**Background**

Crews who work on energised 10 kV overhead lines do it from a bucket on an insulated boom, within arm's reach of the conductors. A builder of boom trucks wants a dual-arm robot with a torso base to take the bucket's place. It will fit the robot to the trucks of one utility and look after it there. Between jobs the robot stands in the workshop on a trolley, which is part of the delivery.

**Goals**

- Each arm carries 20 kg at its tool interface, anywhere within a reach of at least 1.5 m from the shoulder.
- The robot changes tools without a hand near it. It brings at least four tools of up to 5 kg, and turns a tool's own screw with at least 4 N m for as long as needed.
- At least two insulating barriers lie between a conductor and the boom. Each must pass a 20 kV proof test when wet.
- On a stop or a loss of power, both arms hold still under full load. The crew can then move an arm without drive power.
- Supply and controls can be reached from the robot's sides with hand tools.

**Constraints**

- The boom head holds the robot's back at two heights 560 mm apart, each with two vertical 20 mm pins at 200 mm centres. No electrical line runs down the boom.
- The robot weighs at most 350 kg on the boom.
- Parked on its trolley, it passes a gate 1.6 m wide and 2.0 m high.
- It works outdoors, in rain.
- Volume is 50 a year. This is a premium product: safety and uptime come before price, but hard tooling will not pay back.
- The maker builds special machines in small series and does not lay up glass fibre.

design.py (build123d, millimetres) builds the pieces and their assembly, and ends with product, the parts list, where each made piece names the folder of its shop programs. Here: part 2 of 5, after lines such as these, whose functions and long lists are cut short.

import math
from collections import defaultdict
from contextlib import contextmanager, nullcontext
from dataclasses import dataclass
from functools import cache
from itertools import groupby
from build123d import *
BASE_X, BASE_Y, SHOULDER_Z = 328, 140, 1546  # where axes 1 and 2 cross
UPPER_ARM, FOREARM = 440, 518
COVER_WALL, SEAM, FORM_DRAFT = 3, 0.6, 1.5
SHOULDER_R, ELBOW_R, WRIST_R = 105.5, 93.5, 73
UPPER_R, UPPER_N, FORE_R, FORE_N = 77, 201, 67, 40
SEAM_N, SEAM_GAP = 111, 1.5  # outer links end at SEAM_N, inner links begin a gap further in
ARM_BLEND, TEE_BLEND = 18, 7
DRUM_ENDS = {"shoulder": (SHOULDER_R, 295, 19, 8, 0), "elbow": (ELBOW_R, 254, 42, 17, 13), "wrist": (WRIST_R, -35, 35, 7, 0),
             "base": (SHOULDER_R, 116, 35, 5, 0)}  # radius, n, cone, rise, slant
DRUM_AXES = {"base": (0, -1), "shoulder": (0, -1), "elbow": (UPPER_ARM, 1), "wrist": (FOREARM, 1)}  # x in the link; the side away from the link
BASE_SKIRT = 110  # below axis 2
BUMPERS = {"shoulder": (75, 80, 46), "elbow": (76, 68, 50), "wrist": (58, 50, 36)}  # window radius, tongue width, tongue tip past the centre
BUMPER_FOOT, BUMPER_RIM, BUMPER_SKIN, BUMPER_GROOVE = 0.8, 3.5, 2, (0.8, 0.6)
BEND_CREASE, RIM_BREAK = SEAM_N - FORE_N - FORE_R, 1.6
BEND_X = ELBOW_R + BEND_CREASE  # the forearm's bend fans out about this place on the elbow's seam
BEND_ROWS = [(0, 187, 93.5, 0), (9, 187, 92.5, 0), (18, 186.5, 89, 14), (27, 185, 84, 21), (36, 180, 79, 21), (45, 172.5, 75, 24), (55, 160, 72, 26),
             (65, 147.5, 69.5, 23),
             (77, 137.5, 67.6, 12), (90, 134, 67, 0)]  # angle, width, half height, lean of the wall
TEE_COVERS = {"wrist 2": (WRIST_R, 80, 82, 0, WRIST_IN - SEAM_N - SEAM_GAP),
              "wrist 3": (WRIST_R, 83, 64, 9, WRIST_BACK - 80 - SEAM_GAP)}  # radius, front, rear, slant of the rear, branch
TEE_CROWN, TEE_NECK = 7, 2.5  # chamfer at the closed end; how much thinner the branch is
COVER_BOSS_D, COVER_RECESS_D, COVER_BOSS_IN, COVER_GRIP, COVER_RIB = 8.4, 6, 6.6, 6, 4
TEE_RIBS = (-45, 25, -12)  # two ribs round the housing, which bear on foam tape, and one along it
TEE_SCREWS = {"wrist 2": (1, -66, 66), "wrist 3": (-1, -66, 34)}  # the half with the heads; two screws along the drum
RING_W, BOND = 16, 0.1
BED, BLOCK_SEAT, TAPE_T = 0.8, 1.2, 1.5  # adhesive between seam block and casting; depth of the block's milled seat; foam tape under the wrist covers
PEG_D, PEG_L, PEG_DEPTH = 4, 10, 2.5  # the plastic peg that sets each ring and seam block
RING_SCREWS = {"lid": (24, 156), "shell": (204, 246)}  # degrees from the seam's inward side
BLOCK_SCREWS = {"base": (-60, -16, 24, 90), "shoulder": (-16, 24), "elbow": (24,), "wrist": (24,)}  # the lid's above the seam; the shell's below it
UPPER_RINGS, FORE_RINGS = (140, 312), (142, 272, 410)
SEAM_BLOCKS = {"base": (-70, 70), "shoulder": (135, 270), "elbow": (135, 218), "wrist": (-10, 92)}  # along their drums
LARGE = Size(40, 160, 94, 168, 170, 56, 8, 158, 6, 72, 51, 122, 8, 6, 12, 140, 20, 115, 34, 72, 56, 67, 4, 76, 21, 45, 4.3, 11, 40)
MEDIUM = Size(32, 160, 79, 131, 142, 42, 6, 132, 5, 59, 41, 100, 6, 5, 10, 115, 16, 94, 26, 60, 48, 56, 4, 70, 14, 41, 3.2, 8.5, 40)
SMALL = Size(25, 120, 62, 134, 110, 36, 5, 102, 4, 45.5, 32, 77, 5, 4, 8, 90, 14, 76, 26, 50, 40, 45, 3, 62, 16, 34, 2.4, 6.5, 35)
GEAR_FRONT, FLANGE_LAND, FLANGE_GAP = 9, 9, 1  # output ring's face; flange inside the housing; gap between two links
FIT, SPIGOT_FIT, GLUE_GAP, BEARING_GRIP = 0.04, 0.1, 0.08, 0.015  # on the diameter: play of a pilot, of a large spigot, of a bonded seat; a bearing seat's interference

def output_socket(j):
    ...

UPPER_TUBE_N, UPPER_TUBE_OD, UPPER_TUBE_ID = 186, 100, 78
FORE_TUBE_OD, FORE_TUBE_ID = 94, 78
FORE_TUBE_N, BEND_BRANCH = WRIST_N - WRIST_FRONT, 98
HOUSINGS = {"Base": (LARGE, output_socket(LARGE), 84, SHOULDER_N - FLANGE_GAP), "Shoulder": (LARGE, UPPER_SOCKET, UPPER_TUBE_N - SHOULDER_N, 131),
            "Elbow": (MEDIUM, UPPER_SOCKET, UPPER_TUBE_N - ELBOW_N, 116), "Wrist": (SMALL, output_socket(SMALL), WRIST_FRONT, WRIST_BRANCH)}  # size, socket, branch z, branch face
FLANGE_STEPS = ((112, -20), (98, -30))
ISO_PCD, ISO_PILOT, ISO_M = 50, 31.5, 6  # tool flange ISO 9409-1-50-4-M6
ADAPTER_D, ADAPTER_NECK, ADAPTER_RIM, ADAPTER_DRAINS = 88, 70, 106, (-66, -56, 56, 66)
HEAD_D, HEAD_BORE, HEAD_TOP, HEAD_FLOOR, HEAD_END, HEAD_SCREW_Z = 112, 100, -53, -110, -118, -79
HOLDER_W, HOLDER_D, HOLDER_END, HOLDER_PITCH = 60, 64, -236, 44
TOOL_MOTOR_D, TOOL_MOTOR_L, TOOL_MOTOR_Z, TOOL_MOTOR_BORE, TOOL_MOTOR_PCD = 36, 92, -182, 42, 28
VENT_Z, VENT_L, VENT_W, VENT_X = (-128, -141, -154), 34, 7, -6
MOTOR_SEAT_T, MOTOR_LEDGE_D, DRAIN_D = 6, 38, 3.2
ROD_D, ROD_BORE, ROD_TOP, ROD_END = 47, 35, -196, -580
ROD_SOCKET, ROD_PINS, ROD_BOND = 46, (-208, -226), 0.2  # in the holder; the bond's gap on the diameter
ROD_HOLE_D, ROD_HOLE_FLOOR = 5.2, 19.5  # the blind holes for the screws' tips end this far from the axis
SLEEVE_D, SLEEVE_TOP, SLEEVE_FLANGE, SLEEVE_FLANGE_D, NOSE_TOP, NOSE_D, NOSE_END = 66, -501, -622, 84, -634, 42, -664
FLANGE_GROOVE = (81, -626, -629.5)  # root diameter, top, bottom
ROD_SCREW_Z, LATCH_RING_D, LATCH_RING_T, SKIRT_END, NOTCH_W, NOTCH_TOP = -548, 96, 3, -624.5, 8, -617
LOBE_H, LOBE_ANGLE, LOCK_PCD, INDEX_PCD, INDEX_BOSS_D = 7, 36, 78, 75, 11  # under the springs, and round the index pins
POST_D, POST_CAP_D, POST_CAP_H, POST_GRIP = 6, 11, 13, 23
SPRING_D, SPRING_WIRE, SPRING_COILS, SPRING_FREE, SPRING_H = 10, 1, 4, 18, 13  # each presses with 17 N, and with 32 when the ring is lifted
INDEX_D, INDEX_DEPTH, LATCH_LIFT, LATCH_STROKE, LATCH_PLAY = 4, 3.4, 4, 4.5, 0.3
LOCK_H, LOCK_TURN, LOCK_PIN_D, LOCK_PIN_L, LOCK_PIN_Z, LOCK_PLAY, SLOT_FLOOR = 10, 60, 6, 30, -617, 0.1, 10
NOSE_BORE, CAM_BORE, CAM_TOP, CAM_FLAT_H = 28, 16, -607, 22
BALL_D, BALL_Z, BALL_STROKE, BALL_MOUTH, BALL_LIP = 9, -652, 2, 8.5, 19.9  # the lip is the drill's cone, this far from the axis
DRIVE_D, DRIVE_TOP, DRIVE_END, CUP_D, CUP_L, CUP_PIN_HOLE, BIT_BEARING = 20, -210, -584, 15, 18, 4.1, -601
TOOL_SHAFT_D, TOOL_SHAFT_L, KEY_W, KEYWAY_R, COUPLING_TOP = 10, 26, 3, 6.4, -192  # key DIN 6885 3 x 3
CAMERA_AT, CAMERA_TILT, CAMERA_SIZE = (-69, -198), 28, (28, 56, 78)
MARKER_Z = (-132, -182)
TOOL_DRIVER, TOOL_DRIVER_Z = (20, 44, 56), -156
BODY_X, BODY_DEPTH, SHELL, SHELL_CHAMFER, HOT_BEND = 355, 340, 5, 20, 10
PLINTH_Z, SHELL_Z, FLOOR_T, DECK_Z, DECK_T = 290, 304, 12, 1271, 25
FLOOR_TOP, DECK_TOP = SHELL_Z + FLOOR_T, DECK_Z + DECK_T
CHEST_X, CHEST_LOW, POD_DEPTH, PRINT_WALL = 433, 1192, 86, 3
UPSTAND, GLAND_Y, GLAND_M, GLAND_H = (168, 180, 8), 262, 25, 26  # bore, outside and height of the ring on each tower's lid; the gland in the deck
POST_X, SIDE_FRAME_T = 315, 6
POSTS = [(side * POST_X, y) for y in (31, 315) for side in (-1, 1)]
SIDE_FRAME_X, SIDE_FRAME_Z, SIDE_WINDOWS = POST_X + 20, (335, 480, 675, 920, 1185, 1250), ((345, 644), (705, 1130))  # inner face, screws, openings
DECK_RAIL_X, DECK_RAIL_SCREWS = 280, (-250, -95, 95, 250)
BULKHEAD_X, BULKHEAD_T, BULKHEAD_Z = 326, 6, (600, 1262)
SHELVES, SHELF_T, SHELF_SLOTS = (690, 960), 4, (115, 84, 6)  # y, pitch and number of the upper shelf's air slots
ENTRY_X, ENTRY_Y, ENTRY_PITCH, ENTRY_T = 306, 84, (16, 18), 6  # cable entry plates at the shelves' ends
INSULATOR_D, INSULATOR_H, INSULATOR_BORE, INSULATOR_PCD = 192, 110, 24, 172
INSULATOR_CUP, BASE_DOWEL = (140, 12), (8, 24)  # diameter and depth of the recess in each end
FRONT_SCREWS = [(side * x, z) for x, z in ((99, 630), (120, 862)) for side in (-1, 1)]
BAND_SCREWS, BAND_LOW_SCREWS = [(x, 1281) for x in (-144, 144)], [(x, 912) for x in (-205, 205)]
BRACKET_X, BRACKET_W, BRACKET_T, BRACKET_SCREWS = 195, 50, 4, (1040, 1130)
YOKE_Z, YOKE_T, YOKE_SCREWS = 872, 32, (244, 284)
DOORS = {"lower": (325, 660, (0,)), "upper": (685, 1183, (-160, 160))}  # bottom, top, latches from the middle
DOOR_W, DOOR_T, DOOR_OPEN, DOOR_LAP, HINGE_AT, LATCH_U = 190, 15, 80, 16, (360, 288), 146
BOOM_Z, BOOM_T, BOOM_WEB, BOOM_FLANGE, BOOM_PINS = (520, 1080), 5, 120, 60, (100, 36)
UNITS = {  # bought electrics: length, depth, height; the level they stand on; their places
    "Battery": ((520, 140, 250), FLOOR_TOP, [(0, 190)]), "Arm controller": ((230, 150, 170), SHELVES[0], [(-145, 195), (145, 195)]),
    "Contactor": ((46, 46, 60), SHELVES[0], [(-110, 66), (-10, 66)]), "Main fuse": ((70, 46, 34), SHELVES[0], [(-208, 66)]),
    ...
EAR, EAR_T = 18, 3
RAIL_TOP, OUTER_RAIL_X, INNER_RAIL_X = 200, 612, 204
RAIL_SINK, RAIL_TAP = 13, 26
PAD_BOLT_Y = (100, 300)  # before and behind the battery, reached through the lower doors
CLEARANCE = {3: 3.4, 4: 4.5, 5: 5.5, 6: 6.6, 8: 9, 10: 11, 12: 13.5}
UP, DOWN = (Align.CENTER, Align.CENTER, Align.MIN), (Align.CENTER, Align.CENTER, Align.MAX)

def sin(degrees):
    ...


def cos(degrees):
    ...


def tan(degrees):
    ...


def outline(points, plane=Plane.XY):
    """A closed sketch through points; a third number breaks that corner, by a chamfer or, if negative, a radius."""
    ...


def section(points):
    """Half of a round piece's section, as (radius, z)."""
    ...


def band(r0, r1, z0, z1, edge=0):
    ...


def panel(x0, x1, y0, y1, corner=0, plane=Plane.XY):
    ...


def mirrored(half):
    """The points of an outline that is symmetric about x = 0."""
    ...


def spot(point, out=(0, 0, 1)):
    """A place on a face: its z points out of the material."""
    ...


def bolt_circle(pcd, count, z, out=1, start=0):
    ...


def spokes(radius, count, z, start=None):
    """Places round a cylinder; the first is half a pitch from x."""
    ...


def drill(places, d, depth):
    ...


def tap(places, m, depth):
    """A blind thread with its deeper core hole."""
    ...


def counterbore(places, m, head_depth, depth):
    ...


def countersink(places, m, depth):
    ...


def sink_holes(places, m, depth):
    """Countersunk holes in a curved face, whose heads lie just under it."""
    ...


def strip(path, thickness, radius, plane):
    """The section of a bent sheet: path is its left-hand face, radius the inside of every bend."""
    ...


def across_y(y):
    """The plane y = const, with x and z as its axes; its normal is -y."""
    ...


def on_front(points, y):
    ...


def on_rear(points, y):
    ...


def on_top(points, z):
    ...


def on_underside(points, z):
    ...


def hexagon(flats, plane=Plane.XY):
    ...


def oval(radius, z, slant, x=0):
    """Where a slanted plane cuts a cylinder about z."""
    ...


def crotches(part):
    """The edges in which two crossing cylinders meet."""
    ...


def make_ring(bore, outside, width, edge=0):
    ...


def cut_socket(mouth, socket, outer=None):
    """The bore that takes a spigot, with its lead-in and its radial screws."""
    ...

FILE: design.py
@cache
def make_standoff(m, length):
    with BuildPart() as part:
        extrude(hexagon(2 * m - 1), length)
        Cylinder(m / 2, 9, align=DOWN)
        drill([Pos(0, 0, length)], m, min(3 * m, length - 2))
    return part.part


# ================================================================ Arm covers
# They insulate: no metal passes through them, their screws and pegs are glass-filled polyamide,
# and the seam between two halves is filled with silicone, which isn't drawn
def roof(z, slant):
    """Two planes that fall away from the seam, for draft."""
    return [Plane((0, 0, z), z_dir=(sin(slant), side * sin(FORM_DRAFT), cos(slant))) for side in (1, -1)]


def drum_crown(end, wall):
    """The broken rim, cone and face that close a drum, about z from the rim's plane."""
    radius, _, cone, rise, slant = DRUM_ENDS[end]
    steep = 45 - cone / 2
    reach = lambda z: radius + 0.5 - (z + wall / cos(cone)) / tan(cone)
    rim = 0.5 * tan(cone) + (RIM_BREAK + wall / 8) * sin(cone) - wall * sin(1.5 * steep) / cos(steep / 2)
    with BuildPart() as crown:
        loft([oval(r, z, slant, -0.75 * wall * tan(slant)) for r, z in ((reach(rim) + 10 * tan(steep), rim - 10), (reach(rim), rim),
            (reach(rise + 1), rise + 1))], ruled=True)
        for plane in roof(rise - wall, slant):
            split(bisect_by=plane, keep=Keep.BOTTOM)
    return crown.part


def drum_trim(end, wall):
    """What is cut from an overlong drum to leave its crown."""
    radius, _, _, _, slant = DRUM_ENDS[end]
    with BuildPart() as ledge:
        extrude(oval(radius + 45, -wall - 12, slant), 20)
        for plane in roof(-wall - 2, slant):
            split(bisect_by=plane, keep=Keep.BOTTOM)
    with BuildPart() as trim:
        extrude(oval(radius + 40, -wall - 10, slant), 120)
        add([ledge.part, drum_crown(end, wall)], mode=Mode.SUBTRACT)
    return trim.part


def drum_place(end):
    """The rim's plane in its link: x along the link, y along the drum."""
    x, away = DRUM_AXES[end]
    return Plane((x, DRUM_ENDS[end][1], 0), (away, 0, 0), (0, -1 if end == "wrist" else 1, 0)).location


def open_end(point, inward, wall):
    """Where a cover ends; the room inside it runs on, with draft."""
    return Plane(Vector(point) - Vector(inward) * 4 * wall, z_dir=Vector(inward) - Vector(0, 0, sin(2 * FORM_DRAFT) * bool(wall)))


@cache
def upper_arm_skin(wall=0):
    with BuildPart() as skin:
        for x, radius, seam in ((0, SHOULDER_R, -1), (UPPER_ARM, ELBOW_R, 1)):
            with Locations(Plane((x, 60, 0), (seam, 0, 0), (0, 1, 0))):
                Cylinder(radius - wall, 270, align=UP)
        with Locations(Plane((0, UPPER_N, 0), (0, 0, -1), (1, 0, 0))):
            Cylinder(UPPER_R - wall, UPPER_ARM, align=UP)
        fillet(crotches(skin), ARM_BLEND + wall)
        split(bisect_by=open_end((0, SEAM_N + SEAM_GAP, 0), (0, 1, 0), wall))
        add([drum_place(end) * drum_trim(end, wall) for end in ("shoulder", "elbow")], mode=Mode.SUBTRACT)
    return skin.part


def bend_arc(angle, width, height, lean, wall, above):
    """Half an ellipse over the seam's plane, from the bend's inside to its outside."""
    outer, inner = (Vector(BEND_X - r * cos(angle), SEAM_N - r * sin(angle)) for r in (BEND_CREASE + width, BEND_CREASE))
    wall /= cos(lean)
    across, start = inner - outer, math.degrees(math.asin(above / (height - wall)))
    arc = Edge.make_circle(1, start_angle=start, end_angle=180 - start).transform_geometry(Matrix([[across.length / 2 - wall, 0, 0, 0],
        [0, height - wall, 0, 0], [0, 0, 1, 0]]))
    return Plane((outer + inner) / 2, across, Vector(across.Y, -across.X)) * arc


def bend_section(row, hollow):
    """A section of the bend's half shell or, not hollow, of the room inside it."""
    inside = bend_arc(*row, COVER_WALL, SEAM / 2)
    if not hollow:
        return Face(Wire([inside, Edge.make_line(inside @ 1, inside @ 0)]))
    outside = bend_arc(*row, 0, SEAM / 2)
    return Face(Wire([outside, Edge.make_line(outside @ 1, inside @ 1), inside, Edge.make_line(inside @ 0, outside @ 0)]))


@cache
def forearm_skin(wall=0):
    """The forearm from the end of its bend to the first wrist drum."""
    with BuildPart() as skin:
        with Locations(Plane((FOREARM, -70, 0), (1, 0, 0), (0, 1, 0))):
            Cylinder(WRIST_R - wall, 230, align=UP)
        with Locations(Plane((BEND_X - wall, FORE_N, 0), (0, 0, -1), (1, 0, 0))):
            Cylinder(FORE_R - wall, FOREARM - BEND_X, align=UP)
        fillet(crotches(skin), ARM_BLEND + wall)
        add(drum_place("wrist") * drum_trim("wrist", wall), mode=Mode.SUBTRACT)
        split(bisect_by=open_end((0, SEAM_N, 0), (0, -1, 0), wall))
    return skin.part


def tee_body(radius, branch_r, blend, front, rear, branch):
    """A drum about z with a branch along x, blended."""
    with BuildPart() as tee:
        Cylinder(radius, 4 * radius, rotation=(0, 0, 180))
        with Locations(Plane((0, 0, 0), (0, 0, 1), (1, 0, 0))):
            Cylinder(branch_r, 2 * radius, align=UP)
        fillet(crotches(tee), blend)
        extrude(panel(-2 * radius, branch, -2 * radius, 2 * radius, plane=Plane.XY.offset(-front)), front + rear, mode=Mode.INTERSECT)
    return tee.part


@cache
def base_skin(wall=0):
    with BuildPart() as skin:
        add(Rot(-90, 0, 0) * tee_body(SHOULDER_R - wall, SHOULDER_R - TEE_NECK - wall, TEE_BLEND + wall, 150, 150, 150))
        add(drum_place("base") * drum_trim("base", wall), mode=Mode.SUBTRACT)
        split(bisect_by=open_end((0, -BASE_SKIRT, 0), (0, 1, 0), wall))
        split(bisect_by=open_end((SEAM_N, 0, 0), (-1, 0, 0), wall))
    return skin.part


@cache
def tee_skin(kind, wall=0):
    radius, front, rear, slant, branch = TEE_COVERS[kind]
    with BuildPart() as trim:
        extrude(oval(radius + 40, rear - wall, -slant), 120)
        loft([oval(radius + 0.5 - 1.4 * wall - z, rear + z, -slant) for z in (-wall - 1, TEE_CROWN - wall)], ruled=True, mode=Mode.SUBTRACT)
    with BuildPart() as skin:
        add(tee_body(radius - wall, radius - TEE_NECK - wall, TEE_BLEND + wall, front + wall, rear + 30, branch + wall))
        add(trim.part, mode=Mode.SUBTRACT)
    return skin.part


def bumper_outside(end):
    radius, _, cone, rise, slant = DRUM_ENDS[end]
    window, width, tip = BUMPERS[end]
    knee = max(window + 1, radius - rise / tan(cone) + 1)
    with BuildSketch(Plane.XY.offset(-40)) as opening:
        Circle(window - 0.5)
        add(outline([(-tip, -width / 2, 1 - width / 2), (radius, -width / 2 - 6 * (end == "shoulder")), (radius, width / 2 + 6 * (end == "shoulder")),
            (-tip, width / 2, 1 - width / 2)]), mode=Mode.SUBTRACT)
    with BuildPart() as ring:
        loft([oval(radius, BUMPER_FOOT, slant), oval(radius, BUMPER_RIM, slant), oval(knee, rise + BUMPER_SKIN - 0.4, slant),
            oval(window - 3, rise + BUMPER_SKIN + 0.5, slant)], ruled=True)
        with BuildPart(mode=Mode.SUBTRACT):  # the cover's seam runs on across the tongue as a groove
            extrude(panel(-tip - 1, 2 * radius, -BUMPER_GROOVE[0] / 2, BUMPER_GROOVE[0] / 2, plane=Plane.XY.offset(-40)), 100)
            add(Pos(0, 0, -BUMPER_GROOVE[1]) * ring.part, mode=Mode.SUBTRACT)
        extrude(opening.sketch, 100, mode=Mode.SUBTRACT)
    return ring.part


def bumper(end):
    """A rubber ring taped over a drum's end; its tongue lies over the seam."""
    with BuildPart() as ring:
        add(bumper_outside(end))
        add(drum_crown(end, -BOND), mode=Mode.SUBTRACT)
    return ring.part


def make_shoulder_bumper():
    return bumper("shoulder")


def make_elbow_bumper():
    return bumper("elbow")


def make_wrist_bumper():
    return bumper("wrist")


SKINS = {"base": base_skin, "upper arm": upper_arm_skin, "forearm": forearm_skin}


@cache
def skin_half(link):
    skin = SKINS[link]
    with BuildPart() as half:
        add(skin())
        add(skin(COVER_WALL), mode=Mode.SUBTRACT)
        split(bisect_by=Plane.XY.offset(SEAM / 2))
        if link == "forearm":
            loft([bend_section(row, True) for row in BEND_ROWS])
    return half.part


def tube_screws(x, n, radius, half):
    return [spot((x, n + radius * cos(a), radius * sin(a)), (0, cos(a), sin(a))) for a in RING_SCREWS[half]]


def block_places(end):
    """x points to the seam, y into the lid."""
    x, away = DRUM_AXES[end]
    return [Plane((x, n, 0), (away, 0, 0), (0, -away, 0)).location for n in SEAM_BLOCKS[end]]


def block_span(end):
    return min(BLOCK_SCREWS[end][0], -16) - 8, BLOCK_SCREWS[end][-1] + 8


def block_screws(end, half, inset=0):
    return [spokes(DRUM_ENDS[end][0] - inset, 1, 0, angle)[0] for angle in BLOCK_SCREWS[end] if (angle > 0) == (half == "lid")]


def cover_screws(link, half, inset=0.15):
    rings, n, radius, ends = {"base": ((), 0, 0, ["base"]), "upper arm": (UPPER_RINGS, UPPER_N, UPPER_R, ["shoulder", "elbow"]),
        "forearm": (FORE_RINGS, FORE_N, FORE_R, ["wrist"])}[link]
    return [at for x in rings for at in tube_screws(x, n, radius - inset, half)] + [block * at for end in ends for block in block_places(end)
        for at in block_screws(end, half, inset)]


def formed_half(link, half):
    with BuildPart() as part:
        add(skin_half(link))
        if half == "shell":
            mirror(about=Plane.XY, mode=Mode.REPLACE)
        sink_holes(cover_screws(link, half), 3, COVER_WALL + 1)
    return part.part


def make_base_lid():
    return formed_half("base", "lid")


def make_base_shell():
    return formed_half("base", "shell")


def make_upper_arm_lid():
    return formed_half("upper arm", "lid")


def make_upper_arm_shell():
    return formed_half("upper arm", "shell")


def make_forearm_lid():
    return formed_half("forearm", "lid")


def make_forearm_shell():
    return formed_half("forearm", "shell")


def cover_ring(radius, n, tube_d, tube_n):
    """Pegged and bonded on the tube, it carries both halves of a cover."""
    outer = radius - COVER_WALL - BOND
    with BuildPart() as ring:
        with BuildSketch(Plane.YZ):
            with Locations((n, 0)):
                Circle(outer)
            with Locations((tube_n, 0)):
                Circle(tube_d / 2 + BOND, mode=Mode.SUBTRACT)
        extrude(amount=RING_W / 2, both=True)
        tap([at for half in RING_SCREWS for at in tube_screws(0, n, outer, half)], 3, 8)
        drill([spot((0, n - outer, 0), (0, -1, 0))], PEG_D + BOND, outer - tube_d / 2)
    return ring.part


def make_upper_arm_ring():
    return cover_ring(UPPER_R, UPPER_N, UPPER_TUBE_OD, UPPER_TUBE_N)


def make_forearm_ring():
    return cover_ring(FORE_R, FORE_N, FORE_TUBE_OD, FORE_TUBE_N)


def seam_block(end, housing):
    """Pegged on a milled seat of the housing and bedded in adhesive, it bridges the seam and takes the cover's screws."""
    outer, (start, stop) = DRUM_ENDS[end][0] - COVER_WALL - BOND, block_span(end)
    seat, bed = housing.radius - BLOCK_SEAT, housing.radius + BED
    chord = math.sqrt(bed ** 2 - seat ** 2) + 1
    with BuildPart() as block:
        revolve(Rot(0, 0, start) * band(bed, outer, -RING_W / 2, RING_W / 2), Axis.Z, stop - start)
        extrude(panel(seat, bed + 1, -chord, chord), RING_W / 2, both=True)
        drill(block_screws(end, "lid") + block_screws(end, "shell"), 3, 16)
        drill(spokes(outer, 1, 0, 0), PEG_D + BOND, outer - seat)
    return block.part


def make_base_seam_block():
    return seam_block("base", LARGE)


def make_shoulder_seam_block():
    return seam_block("shoulder", LARGE)


def make_elbow_seam_block():
    return seam_block("elbow", MEDIUM)


def make_wrist_seam_block():
    return seam_block("wrist", SMALL)


def tee_screws(kind):
    """Under the heads of the four screws that draw a short cover's halves together."""
    radius, _, _, _, branch = TEE_COVERS[kind]
    side, *along = TEE_SCREWS[kind]
    places = [(COVER_BOSS_IN - radius, z) for z in along] + [(branch - 7, s * (radius - TEE_NECK - COVER_BOSS_IN)) for s in (1, -1)]
    return [spot((x, side * COVER_GRIP, z), (0, side, 0)) for x, z in places]


@cache
def tee_shell(kind):
    radius, _, _, _, branch = TEE_COVERS[kind]
    j, socket, _, _ = HOUSINGS["Wrist"]
    with BuildPart() as room:
        add(tee_skin(kind, COVER_WALL))
        for at in tee_screws(kind):
            with Locations(at):
                Cylinder(COVER_BOSS_D / 2, 2 * radius, mode=Mode.SUBTRACT)
        low, high, edge = TEE_RIBS
        for z, height, x in ((low, COVER_RIB, -radius), (high, COVER_RIB, -radius), (low, high - low, edge - COVER_RIB)):
            with BuildSketch(Plane.XY.offset(z)):
                add(panel(x, edge, -radius, radius))
                Circle(j.radius + TAPE_T, mode=Mode.SUBTRACT)
            extrude(amount=height, mode=Mode.SUBTRACT)
        with BuildSketch(Plane.YZ.offset(branch - 9)):
            Rectangle(2 * radius, socket.outer)
            Circle(socket.outer + TAPE_T, mode=Mode.SUBTRACT)
        extrude(amount=COVER_RIB, mode=Mode.SUBTRACT)
    with BuildPart() as shell:
        add(tee_skin(kind))
        add(room.part, mode=Mode.SUBTRACT)
    return shell.part


def tee_half(kind, lid):
    side = TEE_SCREWS[kind][0] * (1 if lid else -1)
    with BuildPart() as half:
        add(tee_shell(kind))
        split(bisect_by=Plane((0, side * SEAM / 2, 0), z_dir=(0, side, 0)))
        if lid:
            drill(tee_screws(kind), 3.2, COVER_GRIP)
            drill([at * Pos(0, 0, 60) for at in tee_screws(kind)], COVER_RECESS_D, 60)
        else:
            with Locations(*[at * Pos(0, 0, SEAM / 2 - COVER_GRIP) for at in tee_screws(kind)]):
                Cylinder(3.2, SEAM, align=DOWN)  # pads that keep the seam's width
            drill(tee_screws(kind), 2.3, COVER_GRIP + 9)
    return half.part


@cache
def make_cover_tape(radius, angle):
    """Foam tape takes up the casting's scatter under a wrist cover's rib."""
    with BuildPart() as tape:
        revolve(Rot(0, 0, 180 - angle / 2) * band(radius, radius + TAPE_T, 0, COVER_RIB), Axis.Z, angle)
    return tape.part


def make_middle_wrist_lid():
    return tee_half("wrist 2", True)


def make_middle_wrist_shell():
    return tee_half("wrist 2", False)


def make_end_wrist_lid():
    return tee_half("wrist 3", True)


def make_end_wrist_shell():
    return tee_half("wrist 3", False)


# ================================================================ Tool rod
def iso_screws(z, out):
    return bolt_circle(ISO_PCD, 4, z, out, 45)


def make_tool_flange():
    (d0, z0), (d1, z1) = FLANGE_STEPS
    with BuildPart() as flange:
        revolve(section([(0, -FLANGE_GAP), (d0 / 2, -FLANGE_GAP, 0.5), (d0 / 2, z0, 0.5), (d1 / 2, z0), (d1 / 2, z1, 0.5), (ISO_PILOT / 2, z1, 0.5),
            (ISO_PILOT / 2, z1 + 5), (10, z1 + 5), (10, -10), (0, -10)]), Axis.Z)
        cut_socket(Pos(0, 0, -FLANGE_GAP), output_socket(SMALL), d0 / 2)
        drill(iso_screws(z1, -1), ISO_M, 20)
        drill(bolt_circle(ISO_PCD, 1, z1, -1), 6, 20)
    return flange.part


def head_spokes(radius):
    return spokes(radius, 4, HEAD_SCREW_Z)


def make_flange_adapter():
    top, spigot = FLANGE_STEPS[1][1], (HEAD_BORE - SPIGOT_FIT) / 2
    with BuildPart() as adapter:
        revolve(section([(10, top + 4), ((ISO_PILOT - FIT) / 2, top + 4, 0.5), ((ISO_PILOT - FIT) / 2, top), (ADAPTER_D / 2, top, 0.5),
                         (ADAPTER_D / 2, top - 6), (ADAPTER_NECK / 2, top - 6), (ADAPTER_NECK / 2, HEAD_TOP + 3),
                         (ADAPTER_RIM / 2, HEAD_TOP + 3), (ADAPTER_RIM / 2, HEAD_TOP), (spigot, HEAD_TOP), (spigot, HEAD_SCREW_Z - 7, 0.6),
                         (41, HEAD_SCREW_Z - 7), (41, HEAD_TOP - 4), (31, HEAD_TOP - 4), (31, top - 8), (10, top - 8)]), Axis.Z)
        drill(iso_screws(top - 8, -1), CLEARANCE[ISO_M], 8)
        drill(bolt_circle(ISO_PCD, 1, top - 8, -1), 6, 8)
        drill(head_spokes(spigot), 5, 11)
        drill([spokes(ADAPTER_NECK / 2, 1, top - 10.5, angle)[0] for angle in ADAPTER_DRAINS], 3.2, 6)
    return adapter.part


def holder_screws(z):
    return on_top([(a * HOLDER_PITCH / 2, b * (HOLDER_PITCH / 2 + 2)) for a in (1, -1) for b in (1, -1)], z)


def make_rod_head():
    with BuildPart() as head:
        revolve(section([(TOOL_MOTOR_BORE / 2, HEAD_END), (HEAD_D / 2, HEAD_END, 2), (HEAD_D / 2, HEAD_TOP, 1), (HEAD_BORE / 2, HEAD_TOP, 0.6),
            (HEAD_BORE / 2, HEAD_FLOOR), (TOOL_MOTOR_BORE / 2, HEAD_FLOOR)]), Axis.Z)
        sink_holes(head_spokes(HEAD_D / 2 - 0.5), 5, 8)
        drill(holder_screws(HEAD_FLOOR), CLEARANCE[5], 8)
        drill(on_top([(40, 0), (-40, 0)], HEAD_FLOOR), 13, 8)
    return head.part


def tool_motor_screws(z):
    return bolt_circle(TOOL_MOTOR_PCD, 4, z, -1, 45)


def side_cover_screws(y):
    return [spot((23, s * y, z), (0, s, 0)) for s, z in ((1, -172), (-1, -172), (1, -226), (-1, -226))]


def bracket_screws(x):
    return [spot((-x, y, -228), (-1, 0, 0)) for y in (-23, 23)]


def tool_driver_screws(x):
    return [spot((x, y, TOOL_DRIVER_Z + 4), (1, 0, 0)) for y in (-17.5, 17.5)]


def rod_pins(x):
    return [spot((x, 0, z), (1, 0, 0)) for z in ROD_PINS]


def seat_screws(radius):
    return spokes(radius, 2, TOOL_MOTOR_Z - MOTOR_SEAT_T / 2, 0)


PLUG_Z, PLUG_LEAD_Y, PLUG_D, PLUG_L = -214, 27, 7, 5  # the plug's pockets are blind
HOLDER_TAPS = [(-14, -173), (2, -173), (-17, -226)]  # spare threads, for cable clips


def make_rod_holder():
    """Rain that gets in by the vents runs out by two drains, one beside the motor and one over the rod's seal."""
    with BuildPart() as holder:
        extrude(panel(-HOLDER_W / 2, HOLDER_W / 2, -HOLDER_D / 2, HOLDER_D / 2, 2, Plane.XY.offset(HOLDER_END)), HEAD_END - HOLDER_END)
        drill([Pos(0, 0, HEAD_END)], TOOL_MOTOR_BORE, HEAD_END - TOOL_MOTOR_Z + MOTOR_SEAT_T)
        bottom = on_underside([(0, 0)], HOLDER_END)
        drill(bottom, ROD_SOCKET, ROD_TOP - HOLDER_END)
        drill(bottom, MOTOR_LEDGE_D, TOOL_MOTOR_Z - HOLDER_END)
        countersink(seat_screws(HOLDER_W / 2), 3, 11)
        drill([spot((side * HOLDER_W / 2, 8, z + DRAIN_D / 2 + 0.2), (side, 0, 0)) for side, z in ((-1, TOOL_MOTOR_Z), (1, ROD_TOP))], DRAIN_D, 15)
        tap(holder_screws(HEAD_END), 5, 10)
        for side in (1, -1):
            with BuildSketch(across_y(side * HOLDER_D / 2)):
                with Locations(*[(VENT_X, z) for z in VENT_Z]):
                    SlotOverall(VENT_L - 6, VENT_W)
            extrude(amount=side * 26, mode=Mode.SUBTRACT)
            extrude(panel(-10, 10, PLUG_Z - 10, PLUG_Z + 28, -3.5, across_y(side * HOLDER_D / 2)), side * 2, mode=Mode.SUBTRACT)
            drill([spot((0, side * HOLDER_D / 2, PLUG_Z), (0, side, 0))], PLUG_D, PLUG_L + 2.5)
            drill([spot((HOLDER_W / 2, side * PLUG_LEAD_Y, PLUG_Z), (1, 0, 0))], 3.4, HOLDER_W / 2)
            tap([spot((x, side * HOLDER_D / 2, z), (0, side, 0)) for x, z in HOLDER_TAPS], 3, 4)
        tap(side_cover_screws(HOLDER_D / 2), 3, 6.5)
        tap(bracket_screws(HOLDER_W / 2), 3, 6.5)
        tap(tool_driver_screws(HOLDER_W / 2), 3, 6.5)
        drill(rod_pins(HOLDER_W / 2), 5, 9)
    return holder.part


def make_motor_seat():
    """With it the motor comes out upward, while the rod stays bonded in."""
    r = (TOOL_MOTOR_BORE - SPIGOT_FIT) / 2
    with BuildPart() as seat:
        revolve(band(11, r, TOOL_MOTOR_Z - MOTOR_SEAT_T, TOOL_MOTOR_Z, 0.3), Axis.Z)
        drill(tool_motor_screws(TOOL_MOTOR_Z - MOTOR_SEAT_T), CLEARANCE[3], MOTOR_SEAT_T)
        drill(seat_screws(r), 3, 11)
    return seat.part


def make_tool_motor():
    with BuildPart() as motor:
        r, bore = TOOL_MOTOR_D / 2, TOOL_SHAFT_D / 2 + 0.05
        revolve(section([(bore, -2), (10.95, -2), (10.95, 0), (r, 0, 0.5), (r, 38), (r - 0.5, 38), (r - 0.5, TOOL_MOTOR_L, 1), (0, TOOL_MOTOR_L), (0, 12),
            (bore + 1, 12), (bore + 1, 6), (bore, 6)]), Axis.Z)
        drill(tool_motor_screws(0), 3, 7)
    return motor.part


def make_tool_motor_shaft():
    r, key = (TOOL_SHAFT_D - FIT) / 2, (KEY_W - FIT) / 2
    with BuildPart() as shaft:
        revolve(section([(0, -TOOL_SHAFT_L), (r, -TOOL_SHAFT_L, 0.5), (r, 6.05), (r + 1, 6.05), (r + 1, 11.95), (0, 11.95)]), Axis.Z)
        extrude(panel(-key, key, 1 - TOOL_SHAFT_L, -8, -1.4, Plane.YZ), KEYWAY_R - 0.2)
    return shaft.part


def cup_pins(x):
    """The cross pins in the drive bit and in the coupling, bonded in together with the shaft."""
    return [spot((x, 0, z), (1, 0, 0)) for z in (DRIVE_END + CUP_L / 2, DRIVE_TOP - CUP_L / 2)]


def make_drive_coupling():
    """Slides on the motor's keyed shaft."""
    r, bore, mouth, floor = DRIVE_D / 2, TOOL_SHAFT_D / 2, DRIVE_TOP - CUP_L, DRIVE_TOP + 1
    with BuildPart() as coupling:
        revolve(section([(bore, COUPLING_TOP, 0.5), (r, COUPLING_TOP, 0.5), (r, mouth, 0.4), (CUP_D / 2, mouth, 0.4), (CUP_D / 2, floor), (bore, floor)]), Axis.Z)
        extrude(panel(0, KEYWAY_R, -KEY_W / 2, KEY_W / 2, plane=Plane.XY.offset(floor)), COUPLING_TOP - floor, mode=Mode.SUBTRACT)
        drill(cup_pins(r + 1)[1:], CUP_PIN_HOLE, DRIVE_D + 2)
    return coupling.part


def make_drive_shaft():
    """Sealed with epoxy paint."""
    r, spigot, low, high = DRIVE_D / 2, (CUP_D - SPIGOT_FIT) / 2, DRIVE_END + CUP_L, DRIVE_TOP - CUP_L
    with BuildPart() as shaft:
        revolve(section([(0, DRIVE_END), (spigot, DRIVE_END, 0.5), (spigot, low), (r, low), (r, high), (spigot, high), (spigot, DRIVE_TOP, 0.5), (0, DRIVE_TOP)]), Axis.Z)
        drill(cup_pins(r), CUP_PIN_HOLE, DRIVE_D)
    return shaft.part

def make_drive_bit():
    """Its hexagon turns the tool's own screw."""
    with BuildPart() as bit:
        revolve(section([(0, NOSE_END - 8), (7.3, NOSE_END - 8), (7.3, BIT_BEARING - 8), (7.5, BIT_BEARING - 7), (7.5, BIT_BEARING + 9),
                         (9, BIT_BEARING + 9), (9, DRIVE_END - 7), (10, DRIVE_END - 5), (10, DRIVE_END + CUP_L, 0.4),
                         (CUP_D / 2, DRIVE_END + CUP_L, 0.4), (CUP_D / 2, DRIVE_END - 1), (0, DRIVE_END - 1)]), Axis.Z)
        with BuildSketch(Plane.XY.offset(NOSE_END - 8)):
            Circle(9)
            add(hexagon(12), mode=Mode.SUBTRACT)
        extrude(amount=14, mode=Mode.SUBTRACT)
        drill(cup_pins(DRIVE_D / 2 + 1)[:1], CUP_PIN_HOLE, DRIVE_D + 2)
    return bit.part


def rod_screws(radius):
    return spokes(radius, 4, ROD_SCREW_Z, 0)


def make_rod():
    """Painted inside and out, and shut by a shaft seal at each end; no hole passes its wall. 
    Both ends are bonded in with epoxy; the screws clock the rod and back the bond up."""
    spigot, shoulder = (ROD_SOCKET - ROD_BOND) / 2, HOLDER_END - 0.5
    with BuildPart() as rod:
        revolve(section([(ROD_BORE / 2, ROD_END), (ROD_D / 2, ROD_END, 0.8), (ROD_D / 2, shoulder), (spigot, shoulder), (spigot, ROD_TOP, 0.8),
            (ROD_BORE / 2, ROD_TOP)]), Axis.Z)
        drill(rod_screws(ROD_D / 2) + rod_pins(ROD_D / 2), ROD_HOLE_D, ROD_D / 2 - ROD_HOLE_FLOOR)
    return rod.part


# The tool lock: a cam in the nose holds three balls out in the groove of the tool's bore, and a load on them can't turn it.
# The cam is pinned to the lock ring, which lies hidden under the latch ring. Three springs keep that ring's index pins in the flange, so nothing that rubs on it turns the lock.
# When the coupler sits on a tool in a dock, the dock's two pins stand in the latch ring's notches and lift it by LATCH_LIFT. The last axis then turns the rod
# by LOCK_TURN, and the cam's flats let the balls in, or push them out. The arm rises by LATCH_STROKE, and tries the turn once more to prove that the pins are home.
BALL_R = NOSE_BORE / 2 - LOCK_PLAY / 2 + BALL_D / 2  # the balls' centres, locked
LOCK_Z = SLEEVE_FLANGE + LOCK_PLAY
LOCK_TOP = LOCK_Z + LOCK_H
SLOT_REACH = SLEEVE_D / 2 * sin(LOCK_TURN / 2 + math.degrees(math.asin(LOCK_PIN_D / SLEEVE_D))) + LOCK_PLAY / 2  # half the length of a pin's slot


def lock_pins(radius):
    return spokes(radius, 2, LOCK_PIN_Z, LOCK_TURN / 2)


def latch_posts(z):
    return bolt_circle(LOCK_PCD, 3, z, 1, LOCK_TURN)


def index_pins(z):
    return bolt_circle(INDEX_PCD, 3, z)


def guide_pins(z):
    return bolt_circle(56, 2, z, -1, 30)


def nose_balls(radius, turn=0):
    return spokes(radius, 3, BALL_Z, 30 + turn)


def make_coupler_sleeve():
    """The nose centres a tool and two pins take its torque. Each ball's hole is drilled, and loaded, from the far side of the nose."""
    r, seat, race, (root, top, bottom) = SLEEVE_D / 2, (ROD_D + 0.2) / 2, (32 - BEARING_GRIP) / 2, FLANGE_GROOVE
    with BuildPart() as sleeve:
        revolve(section([(r - 3, SLEEVE_TOP), (r, SLEEVE_TOP, 0.8), (r, SLEEVE_FLANGE), (SLEEVE_FLANGE_D / 2, SLEEVE_FLANGE),
                         (SLEEVE_FLANGE_D / 2, NOSE_TOP, 1.5), (NOSE_D / 2, NOSE_TOP), (NOSE_D / 2, NOSE_END, 2), (NOSE_BORE / 2, NOSE_END, 0.5),
                         (NOSE_BORE / 2, BIT_BEARING), (race, BIT_BEARING), (race, BIT_BEARING + 10, 0.5),
                         (ROD_BORE / 2, BIT_BEARING + 10), (ROD_BORE / 2, ROD_END), (seat, ROD_END), (seat, SLEEVE_TOP - 8, 1), (r - 3, SLEEVE_TOP - 8)]), Axis.Z)
        revolve(band(root / 2, SLEEVE_FLANGE_D, bottom, top), Axis.Z, mode=Mode.SUBTRACT)
        for side in (1, -1):  # the slots' ends stop the lock's pins
            with BuildSketch(Plane.YZ.offset(side * SLOT_FLOOR)):
                with Locations((0, LOCK_PIN_Z)):
                    SlotOverall(2 * SLOT_REACH, LOCK_PIN_D + 2 * LOCK_PLAY)
            extrude(amount=side * r, mode=Mode.SUBTRACT)
        drill(rod_screws(r), 5, 11)
        drill(bolt_circle(INDEX_PCD, 360 // LOCK_TURN, SLEEVE_FLANGE), INDEX_D + LATCH_PLAY, INDEX_DEPTH + 1)
        drill(guide_pins(NOSE_TOP), 4, 8)
        drill(guide_pins(NOSE_TOP), 3.8, 9)
        drill(nose_balls(NOSE_D / 2, 180), BALL_MOUTH, NOSE_D + 1)
        drill(nose_balls(NOSE_D / 2, 180), BALL_D + LOCK_PLAY, NOSE_D / 2 + BALL_LIP)
        with Locations(*nose_balls(BALL_LIP)):
            Cone((BALL_D + LOCK_PLAY) / 2, 0, (BALL_D + LOCK_PLAY) / 2 / tan(59), align=UP, mode=Mode.SUBTRACT)
    return sleeve.part


def make_lock_ring():
    with BuildPart() as ring:
        revolve(band(SLEEVE_D / 2 + LOCK_PLAY, SLEEVE_FLANGE_D / 2, LOCK_Z, LOCK_TOP, 0.4), Axis.Z)
        drill(index_pins(LOCK_TOP), INDEX_D + LOCK_PLAY, LOCK_H)
        drill(latch_posts(LOCK_TOP), 3, LOCK_H)
        drill(lock_pins(SLEEVE_FLANGE_D / 2), LOCK_PIN_D, (SLEEVE_FLANGE_D - SLEEVE_D) / 2 + 1)
    return ring.part


def make_latch_ring():
    bore, skirt, r = SLEEVE_D / 2 + LATCH_PLAY, SLEEVE_FLANGE_D / 2 + LATCH_PLAY, LATCH_RING_D / 2
    deck, top = LOCK_TOP + LATCH_RING_T, LOCK_TOP + LOBE_H
    with BuildPart() as ring:
        revolve(section([(bore, LOCK_TOP), (skirt, LOCK_TOP), (skirt, SKIRT_END, 0.4), (r, SKIRT_END, 0.5), (r, deck), (bore, deck)]), Axis.Z)
        with BuildSketch(Plane.XY.offset(deck)):
            with PolarLocations(0, 3, LOCK_TURN):
                Polygon((0, 0), *((2 * r, side * 2 * r * tan(LOBE_ANGLE / 2)) for side in (-1, 1)), align=None)
            with PolarLocations(INDEX_PCD / 2, 3):
                Circle(INDEX_BOSS_D / 2)
            Circle(r, mode=Mode.INTERSECT)
            Circle(bore, mode=Mode.SUBTRACT)
        extrude(amount=top - deck)
        with BuildSketch(*(Plane(at.position, (0, 0, 1), Plane(at).z_dir) for at in spokes(skirt - 2, 360 // LOCK_TURN, NOTCH_TOP - NOTCH_W))):
            SlotOverall(2 * NOTCH_W, NOTCH_W)
        extrude(amount=r - skirt + 3, mode=Mode.SUBTRACT)
        drill(latch_posts(top), POST_D + LATCH_PLAY, LOBE_H)
        drill(index_pins(top), INDEX_D, LOBE_H)
    return ring.part


def make_lock_cam():
    r, end = (NOSE_BORE - LOCK_PLAY) / 2, NOSE_END + 1
    with BuildPart() as cam:
        revolve(band(CAM_BORE / 2, r, end, CAM_TOP, 0.5), Axis.Z)
        with BuildSketch(Plane.XY.offset(end)):
            with PolarLocations(r - BALL_STROKE + 2, 3, 30 + LOCK_TURN):
                Rectangle(4, 2 * r)
        extrude(amount=CAM_FLAT_H, mode=Mode.SUBTRACT)
        drill(lock_pins(r), LOCK_PIN_D + LOCK_PLAY, r)
    return cam.part


def make_latch_post():
    """Stands on the lock ring. Its shoulder stops the latch ring, and its cap is the spring's seat."""
    stop, seat, guide = LOBE_H + LATCH_STROKE, LOBE_H + SPRING_H, SPRING_D / 2 - SPRING_WIRE - 0.2
    top = seat + POST_CAP_H
    with BuildPart() as post:
        revolve(section([(0, 0), (POST_D / 2, 0, 0.3), (POST_D / 2, stop), (guide, stop), (guide, seat), (POST_CAP_D / 2, seat), (POST_CAP_D / 2, top, 0.5), (0, top)]), Axis.Z)
        counterbore([Pos(0, 0, top)], 3, top - POST_GRIP, top)
    return post.part


def make_latch_spring():
    return make_ring(SPRING_D - 2 * SPRING_WIRE, SPRING_D, SPRING_H)


@cache
def make_ball(d):
    with BuildPart() as ball:
        Sphere(d / 2)
    return ball.part


@cache
def make_saddle_washer():
    with BuildPart() as washer:
        extrude(panel(-8, 8, -8, 8, -1.5, Plane.XY.offset(SLEEVE_D / 2 - 2)), 5)
        Cylinder(SLEEVE_D / 2, 20, rotation=(0, 90, 0), mode=Mode.SUBTRACT)
        drill([Pos(0, 0, SLEEVE_D / 2 + 3)], 5.3, 6)
    return washer.part


def make_side_cover():
    """Houses the tool motor's driver."""
    def shape(wall):
        with BuildPart() as part:
            extrude(outline([(16 - wall, HEAD_END - 0.5 + wall), (67 - wall, HEAD_END - 0.5 + wall), (68 - wall, -198, -8), (46 - wall, -258 + wall, -4),
                    (27 + wall, -258 + wall, -4), (27 + wall, HOLDER_END - 3 + wall), (16 - wall, HOLDER_END - 3 + wall)], Plane.XZ),
                    HOLDER_D / 2 + 2.5 - wall, both=True)
            extrude(outline([(0, -40), (44 - wall, -40 + wall), (72 - wall, -22 + wall / 2), (72 - wall, 22 - wall / 2), (44 - wall, 40 - wall), (0, 40)],
                Plane.XY.offset(-300)), 250, mode=Mode.INTERSECT)
        return part.part
    with BuildPart() as cover:
        add(shape(0))
        add(shape(2.5), mode=Mode.SUBTRACT)
        for z in MARKER_Z:  # pads for the markers that the other arm's camera finds
            extrude(panel(-11, 11, z - 11, z + 11, -1.5, Plane.YZ.offset(66)), 3.5)
        drill([Pos(0, 0, HOLDER_END + 1)], ROD_D + 2, 8)
        drill(side_cover_screws(HOLDER_D / 2 + 2.5), CLEARANCE[3], 3)
    return cover.part


def make_tool_driver():
    w, d, h = TOOL_DRIVER
    with BuildPart() as driver:
        with Locations((HOLDER_W / 2 + w / 2, 0, TOOL_DRIVER_Z - 8)):
            Box(w, d, h)
        counterbore(tool_driver_screws(HOLDER_W / 2 + w), 3, w - 3, w)
    return driver.part


def camera_place():
    return Pos(CAMERA_AT[0], 0, CAMERA_AT[1]) * Rot(0, CAMERA_TILT, 0)


def camera_screws(x):
    return [camera_place() * spot((x, y, 8), (-1, 0, 0)) for y in (-20, 20)]


def make_camera_bracket():
    with BuildPart() as bracket:
        extrude(outline(camera_wedge(), Plane.XZ), 29, both=True)
        drill(bracket_screws(HOLDER_W / 2 + 3), CLEARANCE[3], 3)
        tap(camera_screws(CAMERA_SIZE[0] / 2), 3, 7)
    return bracket.part


def camera_wedge():
    top, low = ((camera_place() * Pos(CAMERA_SIZE[0] / 2, 0, z)).position for z in (22, -14))
    return [(-HOLDER_W / 2, top.Z), (top.X, top.Z), (low.X, low.Z), (-HOLDER_W / 2 - 3, low.Z + 4, -6.5), (-HOLDER_W / 2 - 3, HOLDER_END + 1),
        (-HOLDER_W / 2, HOLDER_END + 1)]


def make_camera():
    w, d, h = CAMERA_SIZE
    with BuildPart() as camera:
        with Locations(camera_place()):
            Box(w, d, h)
        chamfer(camera.edges(), 1.5)
        with Locations(*[camera_place() * Pos(0, y, -h / 2) for y in (-14, 14)]):
            Cylinder(8, 3, mode=Mode.SUBTRACT)
        with Locations(*[camera_place() * Pos(x, y, 0) for x in (-8, -4, 0, 4, 8) for y in (-d / 2, d / 2)]):  # cooling ribs
            Box(1.6, 2, h - 10, mode=Mode.SUBTRACT)
        with Locations(camera_place() * Pos(-2, 0, h / 2)):
            Cylinder(6, 14, align=UP)
        counterbore(camera_screws(-w / 2), 3, 4, w)
    return camera.part


@cache
def make_camera_plug():
    with BuildPart() as plug:
        Cylinder((PLUG_D - GLUE_GAP) / 2, PLUG_L, align=DOWN)  # bonded in, against rain
        Cylinder(6, 13, align=UP)
        with Locations(Plane((0, 0, 7.5), z_dir=(1, 0, 0))):
            Cylinder(4.5, 13, align=UP)
    return plug.part


def make_blanking_plug():
    """Shuts the pocket on the holder's far side."""
    r = PLUG_D / 2 + 0.15
    with BuildPart() as plug:
        revolve(section([(0, -PLUG_L), (r, -PLUG_L, 0.6), (r, 0), (5, 0), (5, 1.5, 0.5), (0, 1.5)]), Axis.Z)
    return plug.part


# ================================================================ Frame
SLOT = [(4.1, 20), (4.1, 16), (11, 16), (11, 12.7), (5.3, 7)]  # half of a slot in the face y = 20


def profile_points(cells):
    """Outline and voids of a slotted profile of one or two 40 mm cells, about its middle."""
    def turn(points, quarter, x):
        return [(round(x + p[0] * cos(90 * quarter) - p[1] * sin(90 * quarter), 2), round(p[0] * sin(90 * quarter) + p[1] * cos(90 * quarter), 2)) for p in points]
    slot, corner, far = mirrored(SLOT), [(-18.5, 20), (-20, 18.5)], 20 * (cells - 1)
    void = [(13, 13), (18, 13), (18, 18), (13, 18)]
    edge, voids = [], [turn(void, q, x) for q, x in ((0, far), (1, -far), (2, -far), (3, far))]
    for quarter, centres in enumerate(([far, -far], [-far], [-far, far], [far])):
        for x in dict.fromkeys(centres):
            edge += turn(slot, quarter, x)
        edge += turn(corner, quarter, centres[-1])
    if cells == 2:
        voids.append(mirrored([(7, -18), (7, -11.3), (13, -5.3), (13, 5.3), (7, 11.3), (7, 18)]))
    return edge, voids, [(x, 0) for x in dict.fromkeys((far, -far))]


def profile(cells, length, tapped=False):
    """Along z from 0; its core holes take M8."""
    edge, voids, cores = profile_points(cells)
    with BuildPart() as bar:
        with BuildSketch():
            add(outline(edge))
            add([outline(void) for void in voids], mode=Mode.SUBTRACT)
            with Locations(*cores):
                Circle(3.375, mode=Mode.SUBTRACT)
        extrude(amount=length)
        if tapped:
            drill(on_underside(cores, 0) + on_top(cores, length), 8, RAIL_TAP)
    return bar.part


def make_frame_post():
    return profile(1, DECK_Z - FLOOR_TOP, True)


def make_deck_rail():
    return profile(1, 2 * DECK_RAIL_X)


def deck_rail_screws(y, z):
    return on_top([(x, y) for x in DECK_RAIL_SCREWS], z)


@cache
def make_slot_nut(m):
    """z = 0 is the profile's face."""
    with BuildPart() as nut:
        extrude(outline(mirrored([(7, -9.5), (8, -8.5), (8, -4), (3.9, -4), (3.9, -1)]), Plane.XZ), 8, both=True)
        drill([Pos()], m, 10)
    return nut.part


def plan(x, inset, chamfer_size):
    return mirrored([(x, inset, chamfer_size), (x, BODY_DEPTH - inset)])


DECK_RAILS = sorted({y for _, y in POSTS})
FEET = [(side * 310, y) for side in (-1, 1) for y in (72, 268)]
PAD_BOLTS = [(side * INNER_RAIL_X, y) for side in (-1, 1) for y in PAD_BOLT_Y]


def unit_screws(name):
    length = UNITS[name][0][0]
    return [(side * (length + EAR) / 2, y) for side in (-1, 1) for y in ((-45, 45) if name == "Battery" else (0,))]


def unit_places(name):
    _, level, places = UNITS[name]
    turn = lambda x: {"Arm isolator": 90, "Brake release": math.copysign(90, x)}.get(name, 0)
    return [Pos(x, y, level) * Rot(0, 0, turn(x)) * Rot(180 * (level == DECK_Z), 0, 0) for x, y in places]


def screws_on(level):
    return [tuple((at * Pos(*xy)).position)[:2] for name, (_, z, _) in UNITS.items() if z == level for at in unit_places(name) for xy in unit_screws(name)]


def make_floor_plate():
    with BuildPart() as plate:
        extrude(outline(plan(BODY_X - SHELL - 0.5, SHELL + 0.2, 19), Plane.XY.offset(SHELL_Z)), FLOOR_T)
        for x0, x1 in ((-170, -10), (10, 170)):
            extrude(panel(x0, x1, 140, 240, -15, Plane.XY.offset(SHELL_Z)), FLOOR_T, mode=Mode.SUBTRACT)
        countersink(on_underside(POSTS, SHELL_Z), 8, FLOOR_T)
        drill(on_top(PAD_BOLTS, FLOOR_TOP), CLEARANCE[10], FLOOR_T)
        drill(on_top(FEET, FLOOR_TOP), 8, FLOOR_T)
        drill(on_top(screws_on(FLOOR_TOP), FLOOR_TOP), 5, FLOOR_T)
    return plate.part


def arm_bolts(side, z, out, start):
    return [Pos(side * BASE_X, BASE_Y, 0) * at for at in bolt_circle(INSULATOR_PCD, 8, z, out, start)]


def base_dowels(z, out):
    """Two in each end of an insulator, between its screws."""
    return bolt_circle(INSULATOR_PCD, 2, z, out, 22.5 if z else 0)


def deck_dowels():
    return [Pos(side * BASE_X, BASE_Y, DECK_TOP) * at for side in (-1, 1) for at in base_dowels(0, 1)]


def tower_screws(side):
    return [(side * x, y) for x, y in ((226, 40), (226, 300), (408, 300), (408, 34))]


def pod_screws(side, x):
    return [spot((side * x, y, DECK_Z + 12), (side, 0, 0)) for y in (60, 280)]


DECK_HOLES, DECK_SKIN = [(side * BASE_X, BASE_Y, 60) for side in (-1, 1)] + [(0, GLAND_Y, GLAND_M + 0.4)], 7


def make_deck():
    under = Plane.XY.offset(DECK_Z)
    with BuildPart() as deck:
        extrude(outline(mirrored([(CHEST_X - PRINT_WALL, SHELL, 14), (CHEST_X - PRINT_WALL, BODY_DEPTH - SHELL, 14)]), under), DECK_T)
        for x0, x1 in ((-205, -75), (-60, 60), (75, 205)):
            for y0, y1 in ((44, 118), (131, 209), (222, 296)):
                extrude(panel(x0, x1, y0, y1, -12, under), DECK_T - DECK_SKIN, mode=Mode.SUBTRACT)
        for x, y, d in DECK_HOLES:
            drill(on_top([(x, y)], DECK_TOP), d, DECK_T)
        countersink(on_top(POSTS, DECK_TOP) + [at for y in DECK_RAILS for at in deck_rail_screws(y, DECK_TOP)], 8, DECK_T)
        for side in (-1, 1):
            counterbore(arm_bolts(side, DECK_Z, -1, 22.5), 8, 9, DECK_T)
            tap(on_top(tower_screws(side), DECK_TOP), 4, 10.5)
            tap(pod_screws(side, CHEST_X - PRINT_WALL), 3, 9)
        drill(deck_dowels(), BASE_DOWEL[0], DECK_T)
        tap(on_underside(screws_on(DECK_Z), DECK_Z), 4, 10.5)
        tap(on_front(BAND_SCREWS, SHELL) + on_rear(BAND_SCREWS, BODY_DEPTH - SHELL), 4, 9)
    return deck.part


def make_base_insulator():
    """Creepage is 230 outside, over two grooves, and 222 inside, through the recesses."""
    r, root, bore, cup, depth = INSULATOR_D / 2, INSULATOR_D / 2 - 30, INSULATOR_BORE / 2, INSULATOR_CUP[0] / 2, INSULATOR_CUP[1]
    with BuildPart() as insulator:
        revolve(section([(bore, depth), (cup, depth), (cup, 0), (r, 0, 1), (r, 36), (root, 36), (root, 50), (r, 50), (r, 60), (root, 60), (root, 74), (r, 74),
            (r, INSULATOR_H, 1), (cup, INSULATOR_H, 1), (cup, INSULATOR_H - depth), (bore, INSULATOR_H - depth)]), Axis.Z)
        tap(bolt_circle(INSULATOR_PCD, 8, 0, -1, 22.5) + bolt_circle(INSULATOR_PCD, 8, INSULATOR_H, 1, 0), 8, 27)
        drill(base_dowels(0, -1) + base_dowels(INSULATOR_H, 1), BASE_DOWEL[0], BASE_DOWEL[1] / 2 + 1)
    return insulator.part


PEDESTAL_H = SHOULDER_Z - HOUSINGS["Base"][2] - FLANGE_GAP - DECK_TOP - INSULATOR_H


def make_pedestal():
    socket, pilot = output_socket(LARGE), (INSULATOR_CUP[0] - SPIGOT_FIT) / 2
    with BuildPart() as pedestal:
        revolve(section([(42, -4), (pilot, -4, 0.8), (pilot, 0), (INSULATOR_D / 2, 0, 0.5), (INSULATOR_D / 2, 15, 0.5), (socket.outer, 15),
            (socket.outer, PEDESTAL_H), (60, PEDESTAL_H), (60, 14), (42, 14)]), Axis.Z)
        cut_socket(Pos(0, 0, PEDESTAL_H), socket)
        counterbore(bolt_circle(INSULATOR_PCD, 8, 15), 8, 6, 15)
        drill(base_dowels(15, 1), BASE_DOWEL[0], 15)
    return pedestal.part


def side_frame_screws(side, x):
    return [spot((side * x, y, z), (side, 0, 0)) for y in DECK_RAILS for z in SIDE_FRAME_Z]


def make_side_frame():
    """A shear wall between a front and a rear post: it takes the arm's moment down to the boom brackets. Both sides have the same plate."""
    with BuildPart() as plate:
        extrude(panel(17, BODY_DEPTH - SHELL, FLOOR_TOP, DECK_Z - 0.5, -3, Plane.YZ), SIDE_FRAME_T / 2, both=True)
        for z0, z1 in SIDE_WINDOWS:
            extrude(panel(DOOR_Y[0] + DOOR_LAP - 2, DOOR_Y[1] - DOOR_LAP + 2, z0, z1, -20, Plane.YZ), SIDE_FRAME_T, both=True, mode=Mode.SUBTRACT)
        drill(side_frame_screws(1, SIDE_FRAME_T / 2), CLEARANCE[8], SIDE_FRAME_T)
        drill([at for door in DOORS for at in hinge_screws(1, door, SIDE_FRAME_T / 2)], 6, SIDE_FRAME_T)
    return plate.part


BULKHEAD_SCREWS = [(side * POSTS[1][0], z) for side in (-1, 1) for z in (630, 930, 1230)]
BEAM_BRACKET_SCREWS = [(side * BRACKET_X, z) for side in (-1, 1) for z in BRACKET_SCREWS]
YOKE_HOLES = [(side * x, YOKE_Z + YOKE_T / 2) for side in (-1, 1) for x in YOKE_SCREWS]


def shelf_front_screws(level):
    return [(x, level - 20) for x in (-250, 250)]


def shelf_rear_screws(level):
    return [(x, level - 20) for x, _ in POSTS[2:]]


def make_bulkhead():
    face = across_y(SHELL + BULKHEAD_T)
    with BuildPart() as plate:
        extrude(panel(-BULKHEAD_X, BULKHEAD_X, *BULKHEAD_Z, -6, face), BULKHEAD_T)
        for x, z0, z1 in ((215, 700, 825), (155, 975, 1225)):
            extrude(panel(-x, x, z0, z1, -25, face), BULKHEAD_T, mode=Mode.SUBTRACT)
        countersink(on_front(BULKHEAD_SCREWS, SHELL), 6, BULKHEAD_T)
        drill(on_front(FRONT_SCREWS + BAND_LOW_SCREWS, SHELL), 4, BULKHEAD_T)
        drill(on_front(BEAM_BRACKET_SCREWS + [p for z in SHELVES for p in shelf_front_screws(z)], SHELL), 6, BULKHEAD_T)
        drill(on_front(YOKE_HOLES, SHELL), CLEARANCE[8], BULKHEAD_T)
    return plate.part


def shelf_path(level):
    front, rear = SHELL + BULKHEAD_T, POSTS[2][1] - 20
    return [(front, level - 34), (front, level), (rear, level), (rear, level - 34)]


def entry_way(side, column, row):
    return side * (ENTRY_X + column * ENTRY_PITCH[0]), ENTRY_Y + row * ENTRY_PITCH[1]


def entry_screws(side):
    return [(side * (ENTRY_X - 35), ENTRY_Y + row * ENTRY_PITCH[1]) for row in (-1, 1)]


def make_entry_plate():
    """Nine ways, whose rubber inserts grip the cables and aren't drawn."""
    with BuildPart() as plate:
        extrude(panel(ENTRY_X - 42, ENTRY_X + 27, ENTRY_Y - 28, ENTRY_Y + 28, -4), ENTRY_T)
        drill(on_top([entry_way(1, column, row) for column in (-1, 0, 1) for row in (-1, 0, 1)], ENTRY_T), 13, ENTRY_T)
        drill(on_top(entry_screws(1), ENTRY_T), CLEARANCE[4], ENTRY_T)
    return plate.part


def shelf(level):
    with BuildPart() as part:
        extrude(strip(shelf_path(level), SHELF_T, 5, Plane.YZ), SIDE_FRAME_X - 1, both=True)
        for side in (-1, 1):
            extrude(panel(side * (ENTRY_X - 28), side * BODY_X, 0, 120, plane=Plane.XY.offset(level - 40)), 50, mode=Mode.SUBTRACT)  # passes the front post; cable way
        if level == SHELVES[1]:
            y, pitch, count = SHELF_SLOTS
            with BuildSketch(Plane.XY.offset(level)), Locations((0, y)), GridLocations(pitch, 1, count, 1):
                SlotOverall(64, 22)
            extrude(amount=-SHELF_T, mode=Mode.SUBTRACT)
        drill(on_top(screws_on(level) + entry_screws(-1) + entry_screws(1), level), 4, SHELF_T)
        drill(on_front(shelf_front_screws(level), shelf_path(level)[0][0]) + on_rear(shelf_rear_screws(level), shelf_path(level)[-1][0]), CLEARANCE[6], SHELF_T)
    return part.part


def make_lower_shelf():
    return shelf(SHELVES[0])


def make_upper_shelf():
    return shelf(SHELVES[1])


def make_unit(name):
    """A bought box with fixing ears, cooling ribs and a row of sockets."""
    length, depth, height = UNITS[name][0]
    with BuildPart() as unit:
        extrude(panel(-length / 2, length / 2, -depth / 2, depth / 2, -4), height)
        extrude(panel(-length / 2 - EAR, length / 2 + EAR, 4 - depth / 2, depth / 2 - 4, -3), EAR_T)
        drill(on_top(unit_screws(name), EAR_T), CLEARANCE[5 if name == "Battery" else 4], EAR_T)
        if name in ("Arm controller", "Computer", "Converter"):
            with Locations((0, 0, height)), GridLocations(14, 1, int(length / 14) - 4, 1):
                Box(7, depth, 10, mode=Mode.SUBTRACT)
        if name == "Brake release":  # a shrouded button for each axis, facing the upper door
            with Locations(Plane.XZ.offset(depth / 2)), Locations((0, height / 2)), GridLocations(34, 28, 3, 2):
                Cylinder(11, 8, align=UP)
                Cylinder(9, 8, align=UP, mode=Mode.SUBTRACT)
                Cylinder(8, 5, align=UP)
        with Locations(*on_top(unit_sockets(name), height)):
            Cylinder(5, 8, align=UP)
    return unit.part


def unit_socket(name, side, row):
    length, depth, _ = UNITS[name][0]
    return side * (length / 2 - 12), row * depth / 4


def unit_sockets(name):
    depth = UNITS[name][0][1]
    if name == "Brake release":
        return [(0, 0)]
    rows = (0,) if depth < 44 else (-1, 1) if depth < 50 or name == "Battery" else (-1, 0, 1) if depth < 100 else (-1, -0.5, 0, 0.5, 1)
    return [unit_socket(name, side, row) for side in (-1, 1) for row in rows]


BOOM_PATH = [(BODY_DEPTH + y, z * BOOM_WEB / 2) for y, z in ((BOOM_FLANGE, -1), (0, -1), (0, 1), (BOOM_FLANGE, 1))]
BOOM_BEND, BOOM_SPACER_D = 8, 16


def boom_screws(levels):
    return [(x, z + dz) for z in levels for x, _ in POSTS[2:] for dz in (-22, 22)]


def make_boom_bracket():
    """A channel across the rear posts; two 20 mm pins hold it to the boom's head."""
    x, y = BOOM_PINS
    with BuildPart() as bracket:
        extrude(strip(BOOM_PATH, BOOM_T, BOOM_BEND, Plane.YZ), BODY_X - 3, both=True)
        drill(on_rear(boom_screws([0]), BODY_DEPTH + BOOM_T), CLEARANCE[8], BOOM_T)
        drill(on_top([(side * x, BODY_DEPTH + y) for side in (-1, 1)], BOOM_WEB / 2), 20.5, BOOM_WEB)
    return bracket.part


# ================================================================ Body shells
# Their seams, and the towers' feet on the deck, are filled with sealant, of which only the two wide beads beside the hood are drawn
SHELL_PATH = [(BODY_X, BODY_DEPTH), (BODY_X, SHELL_CHAMFER), (BODY_X - SHELL_CHAMFER, 0), (SHELL_CHAMFER - BODY_X, 0), (-BODY_X, SHELL_CHAMFER), (-BODY_X, BODY_DEPTH)]
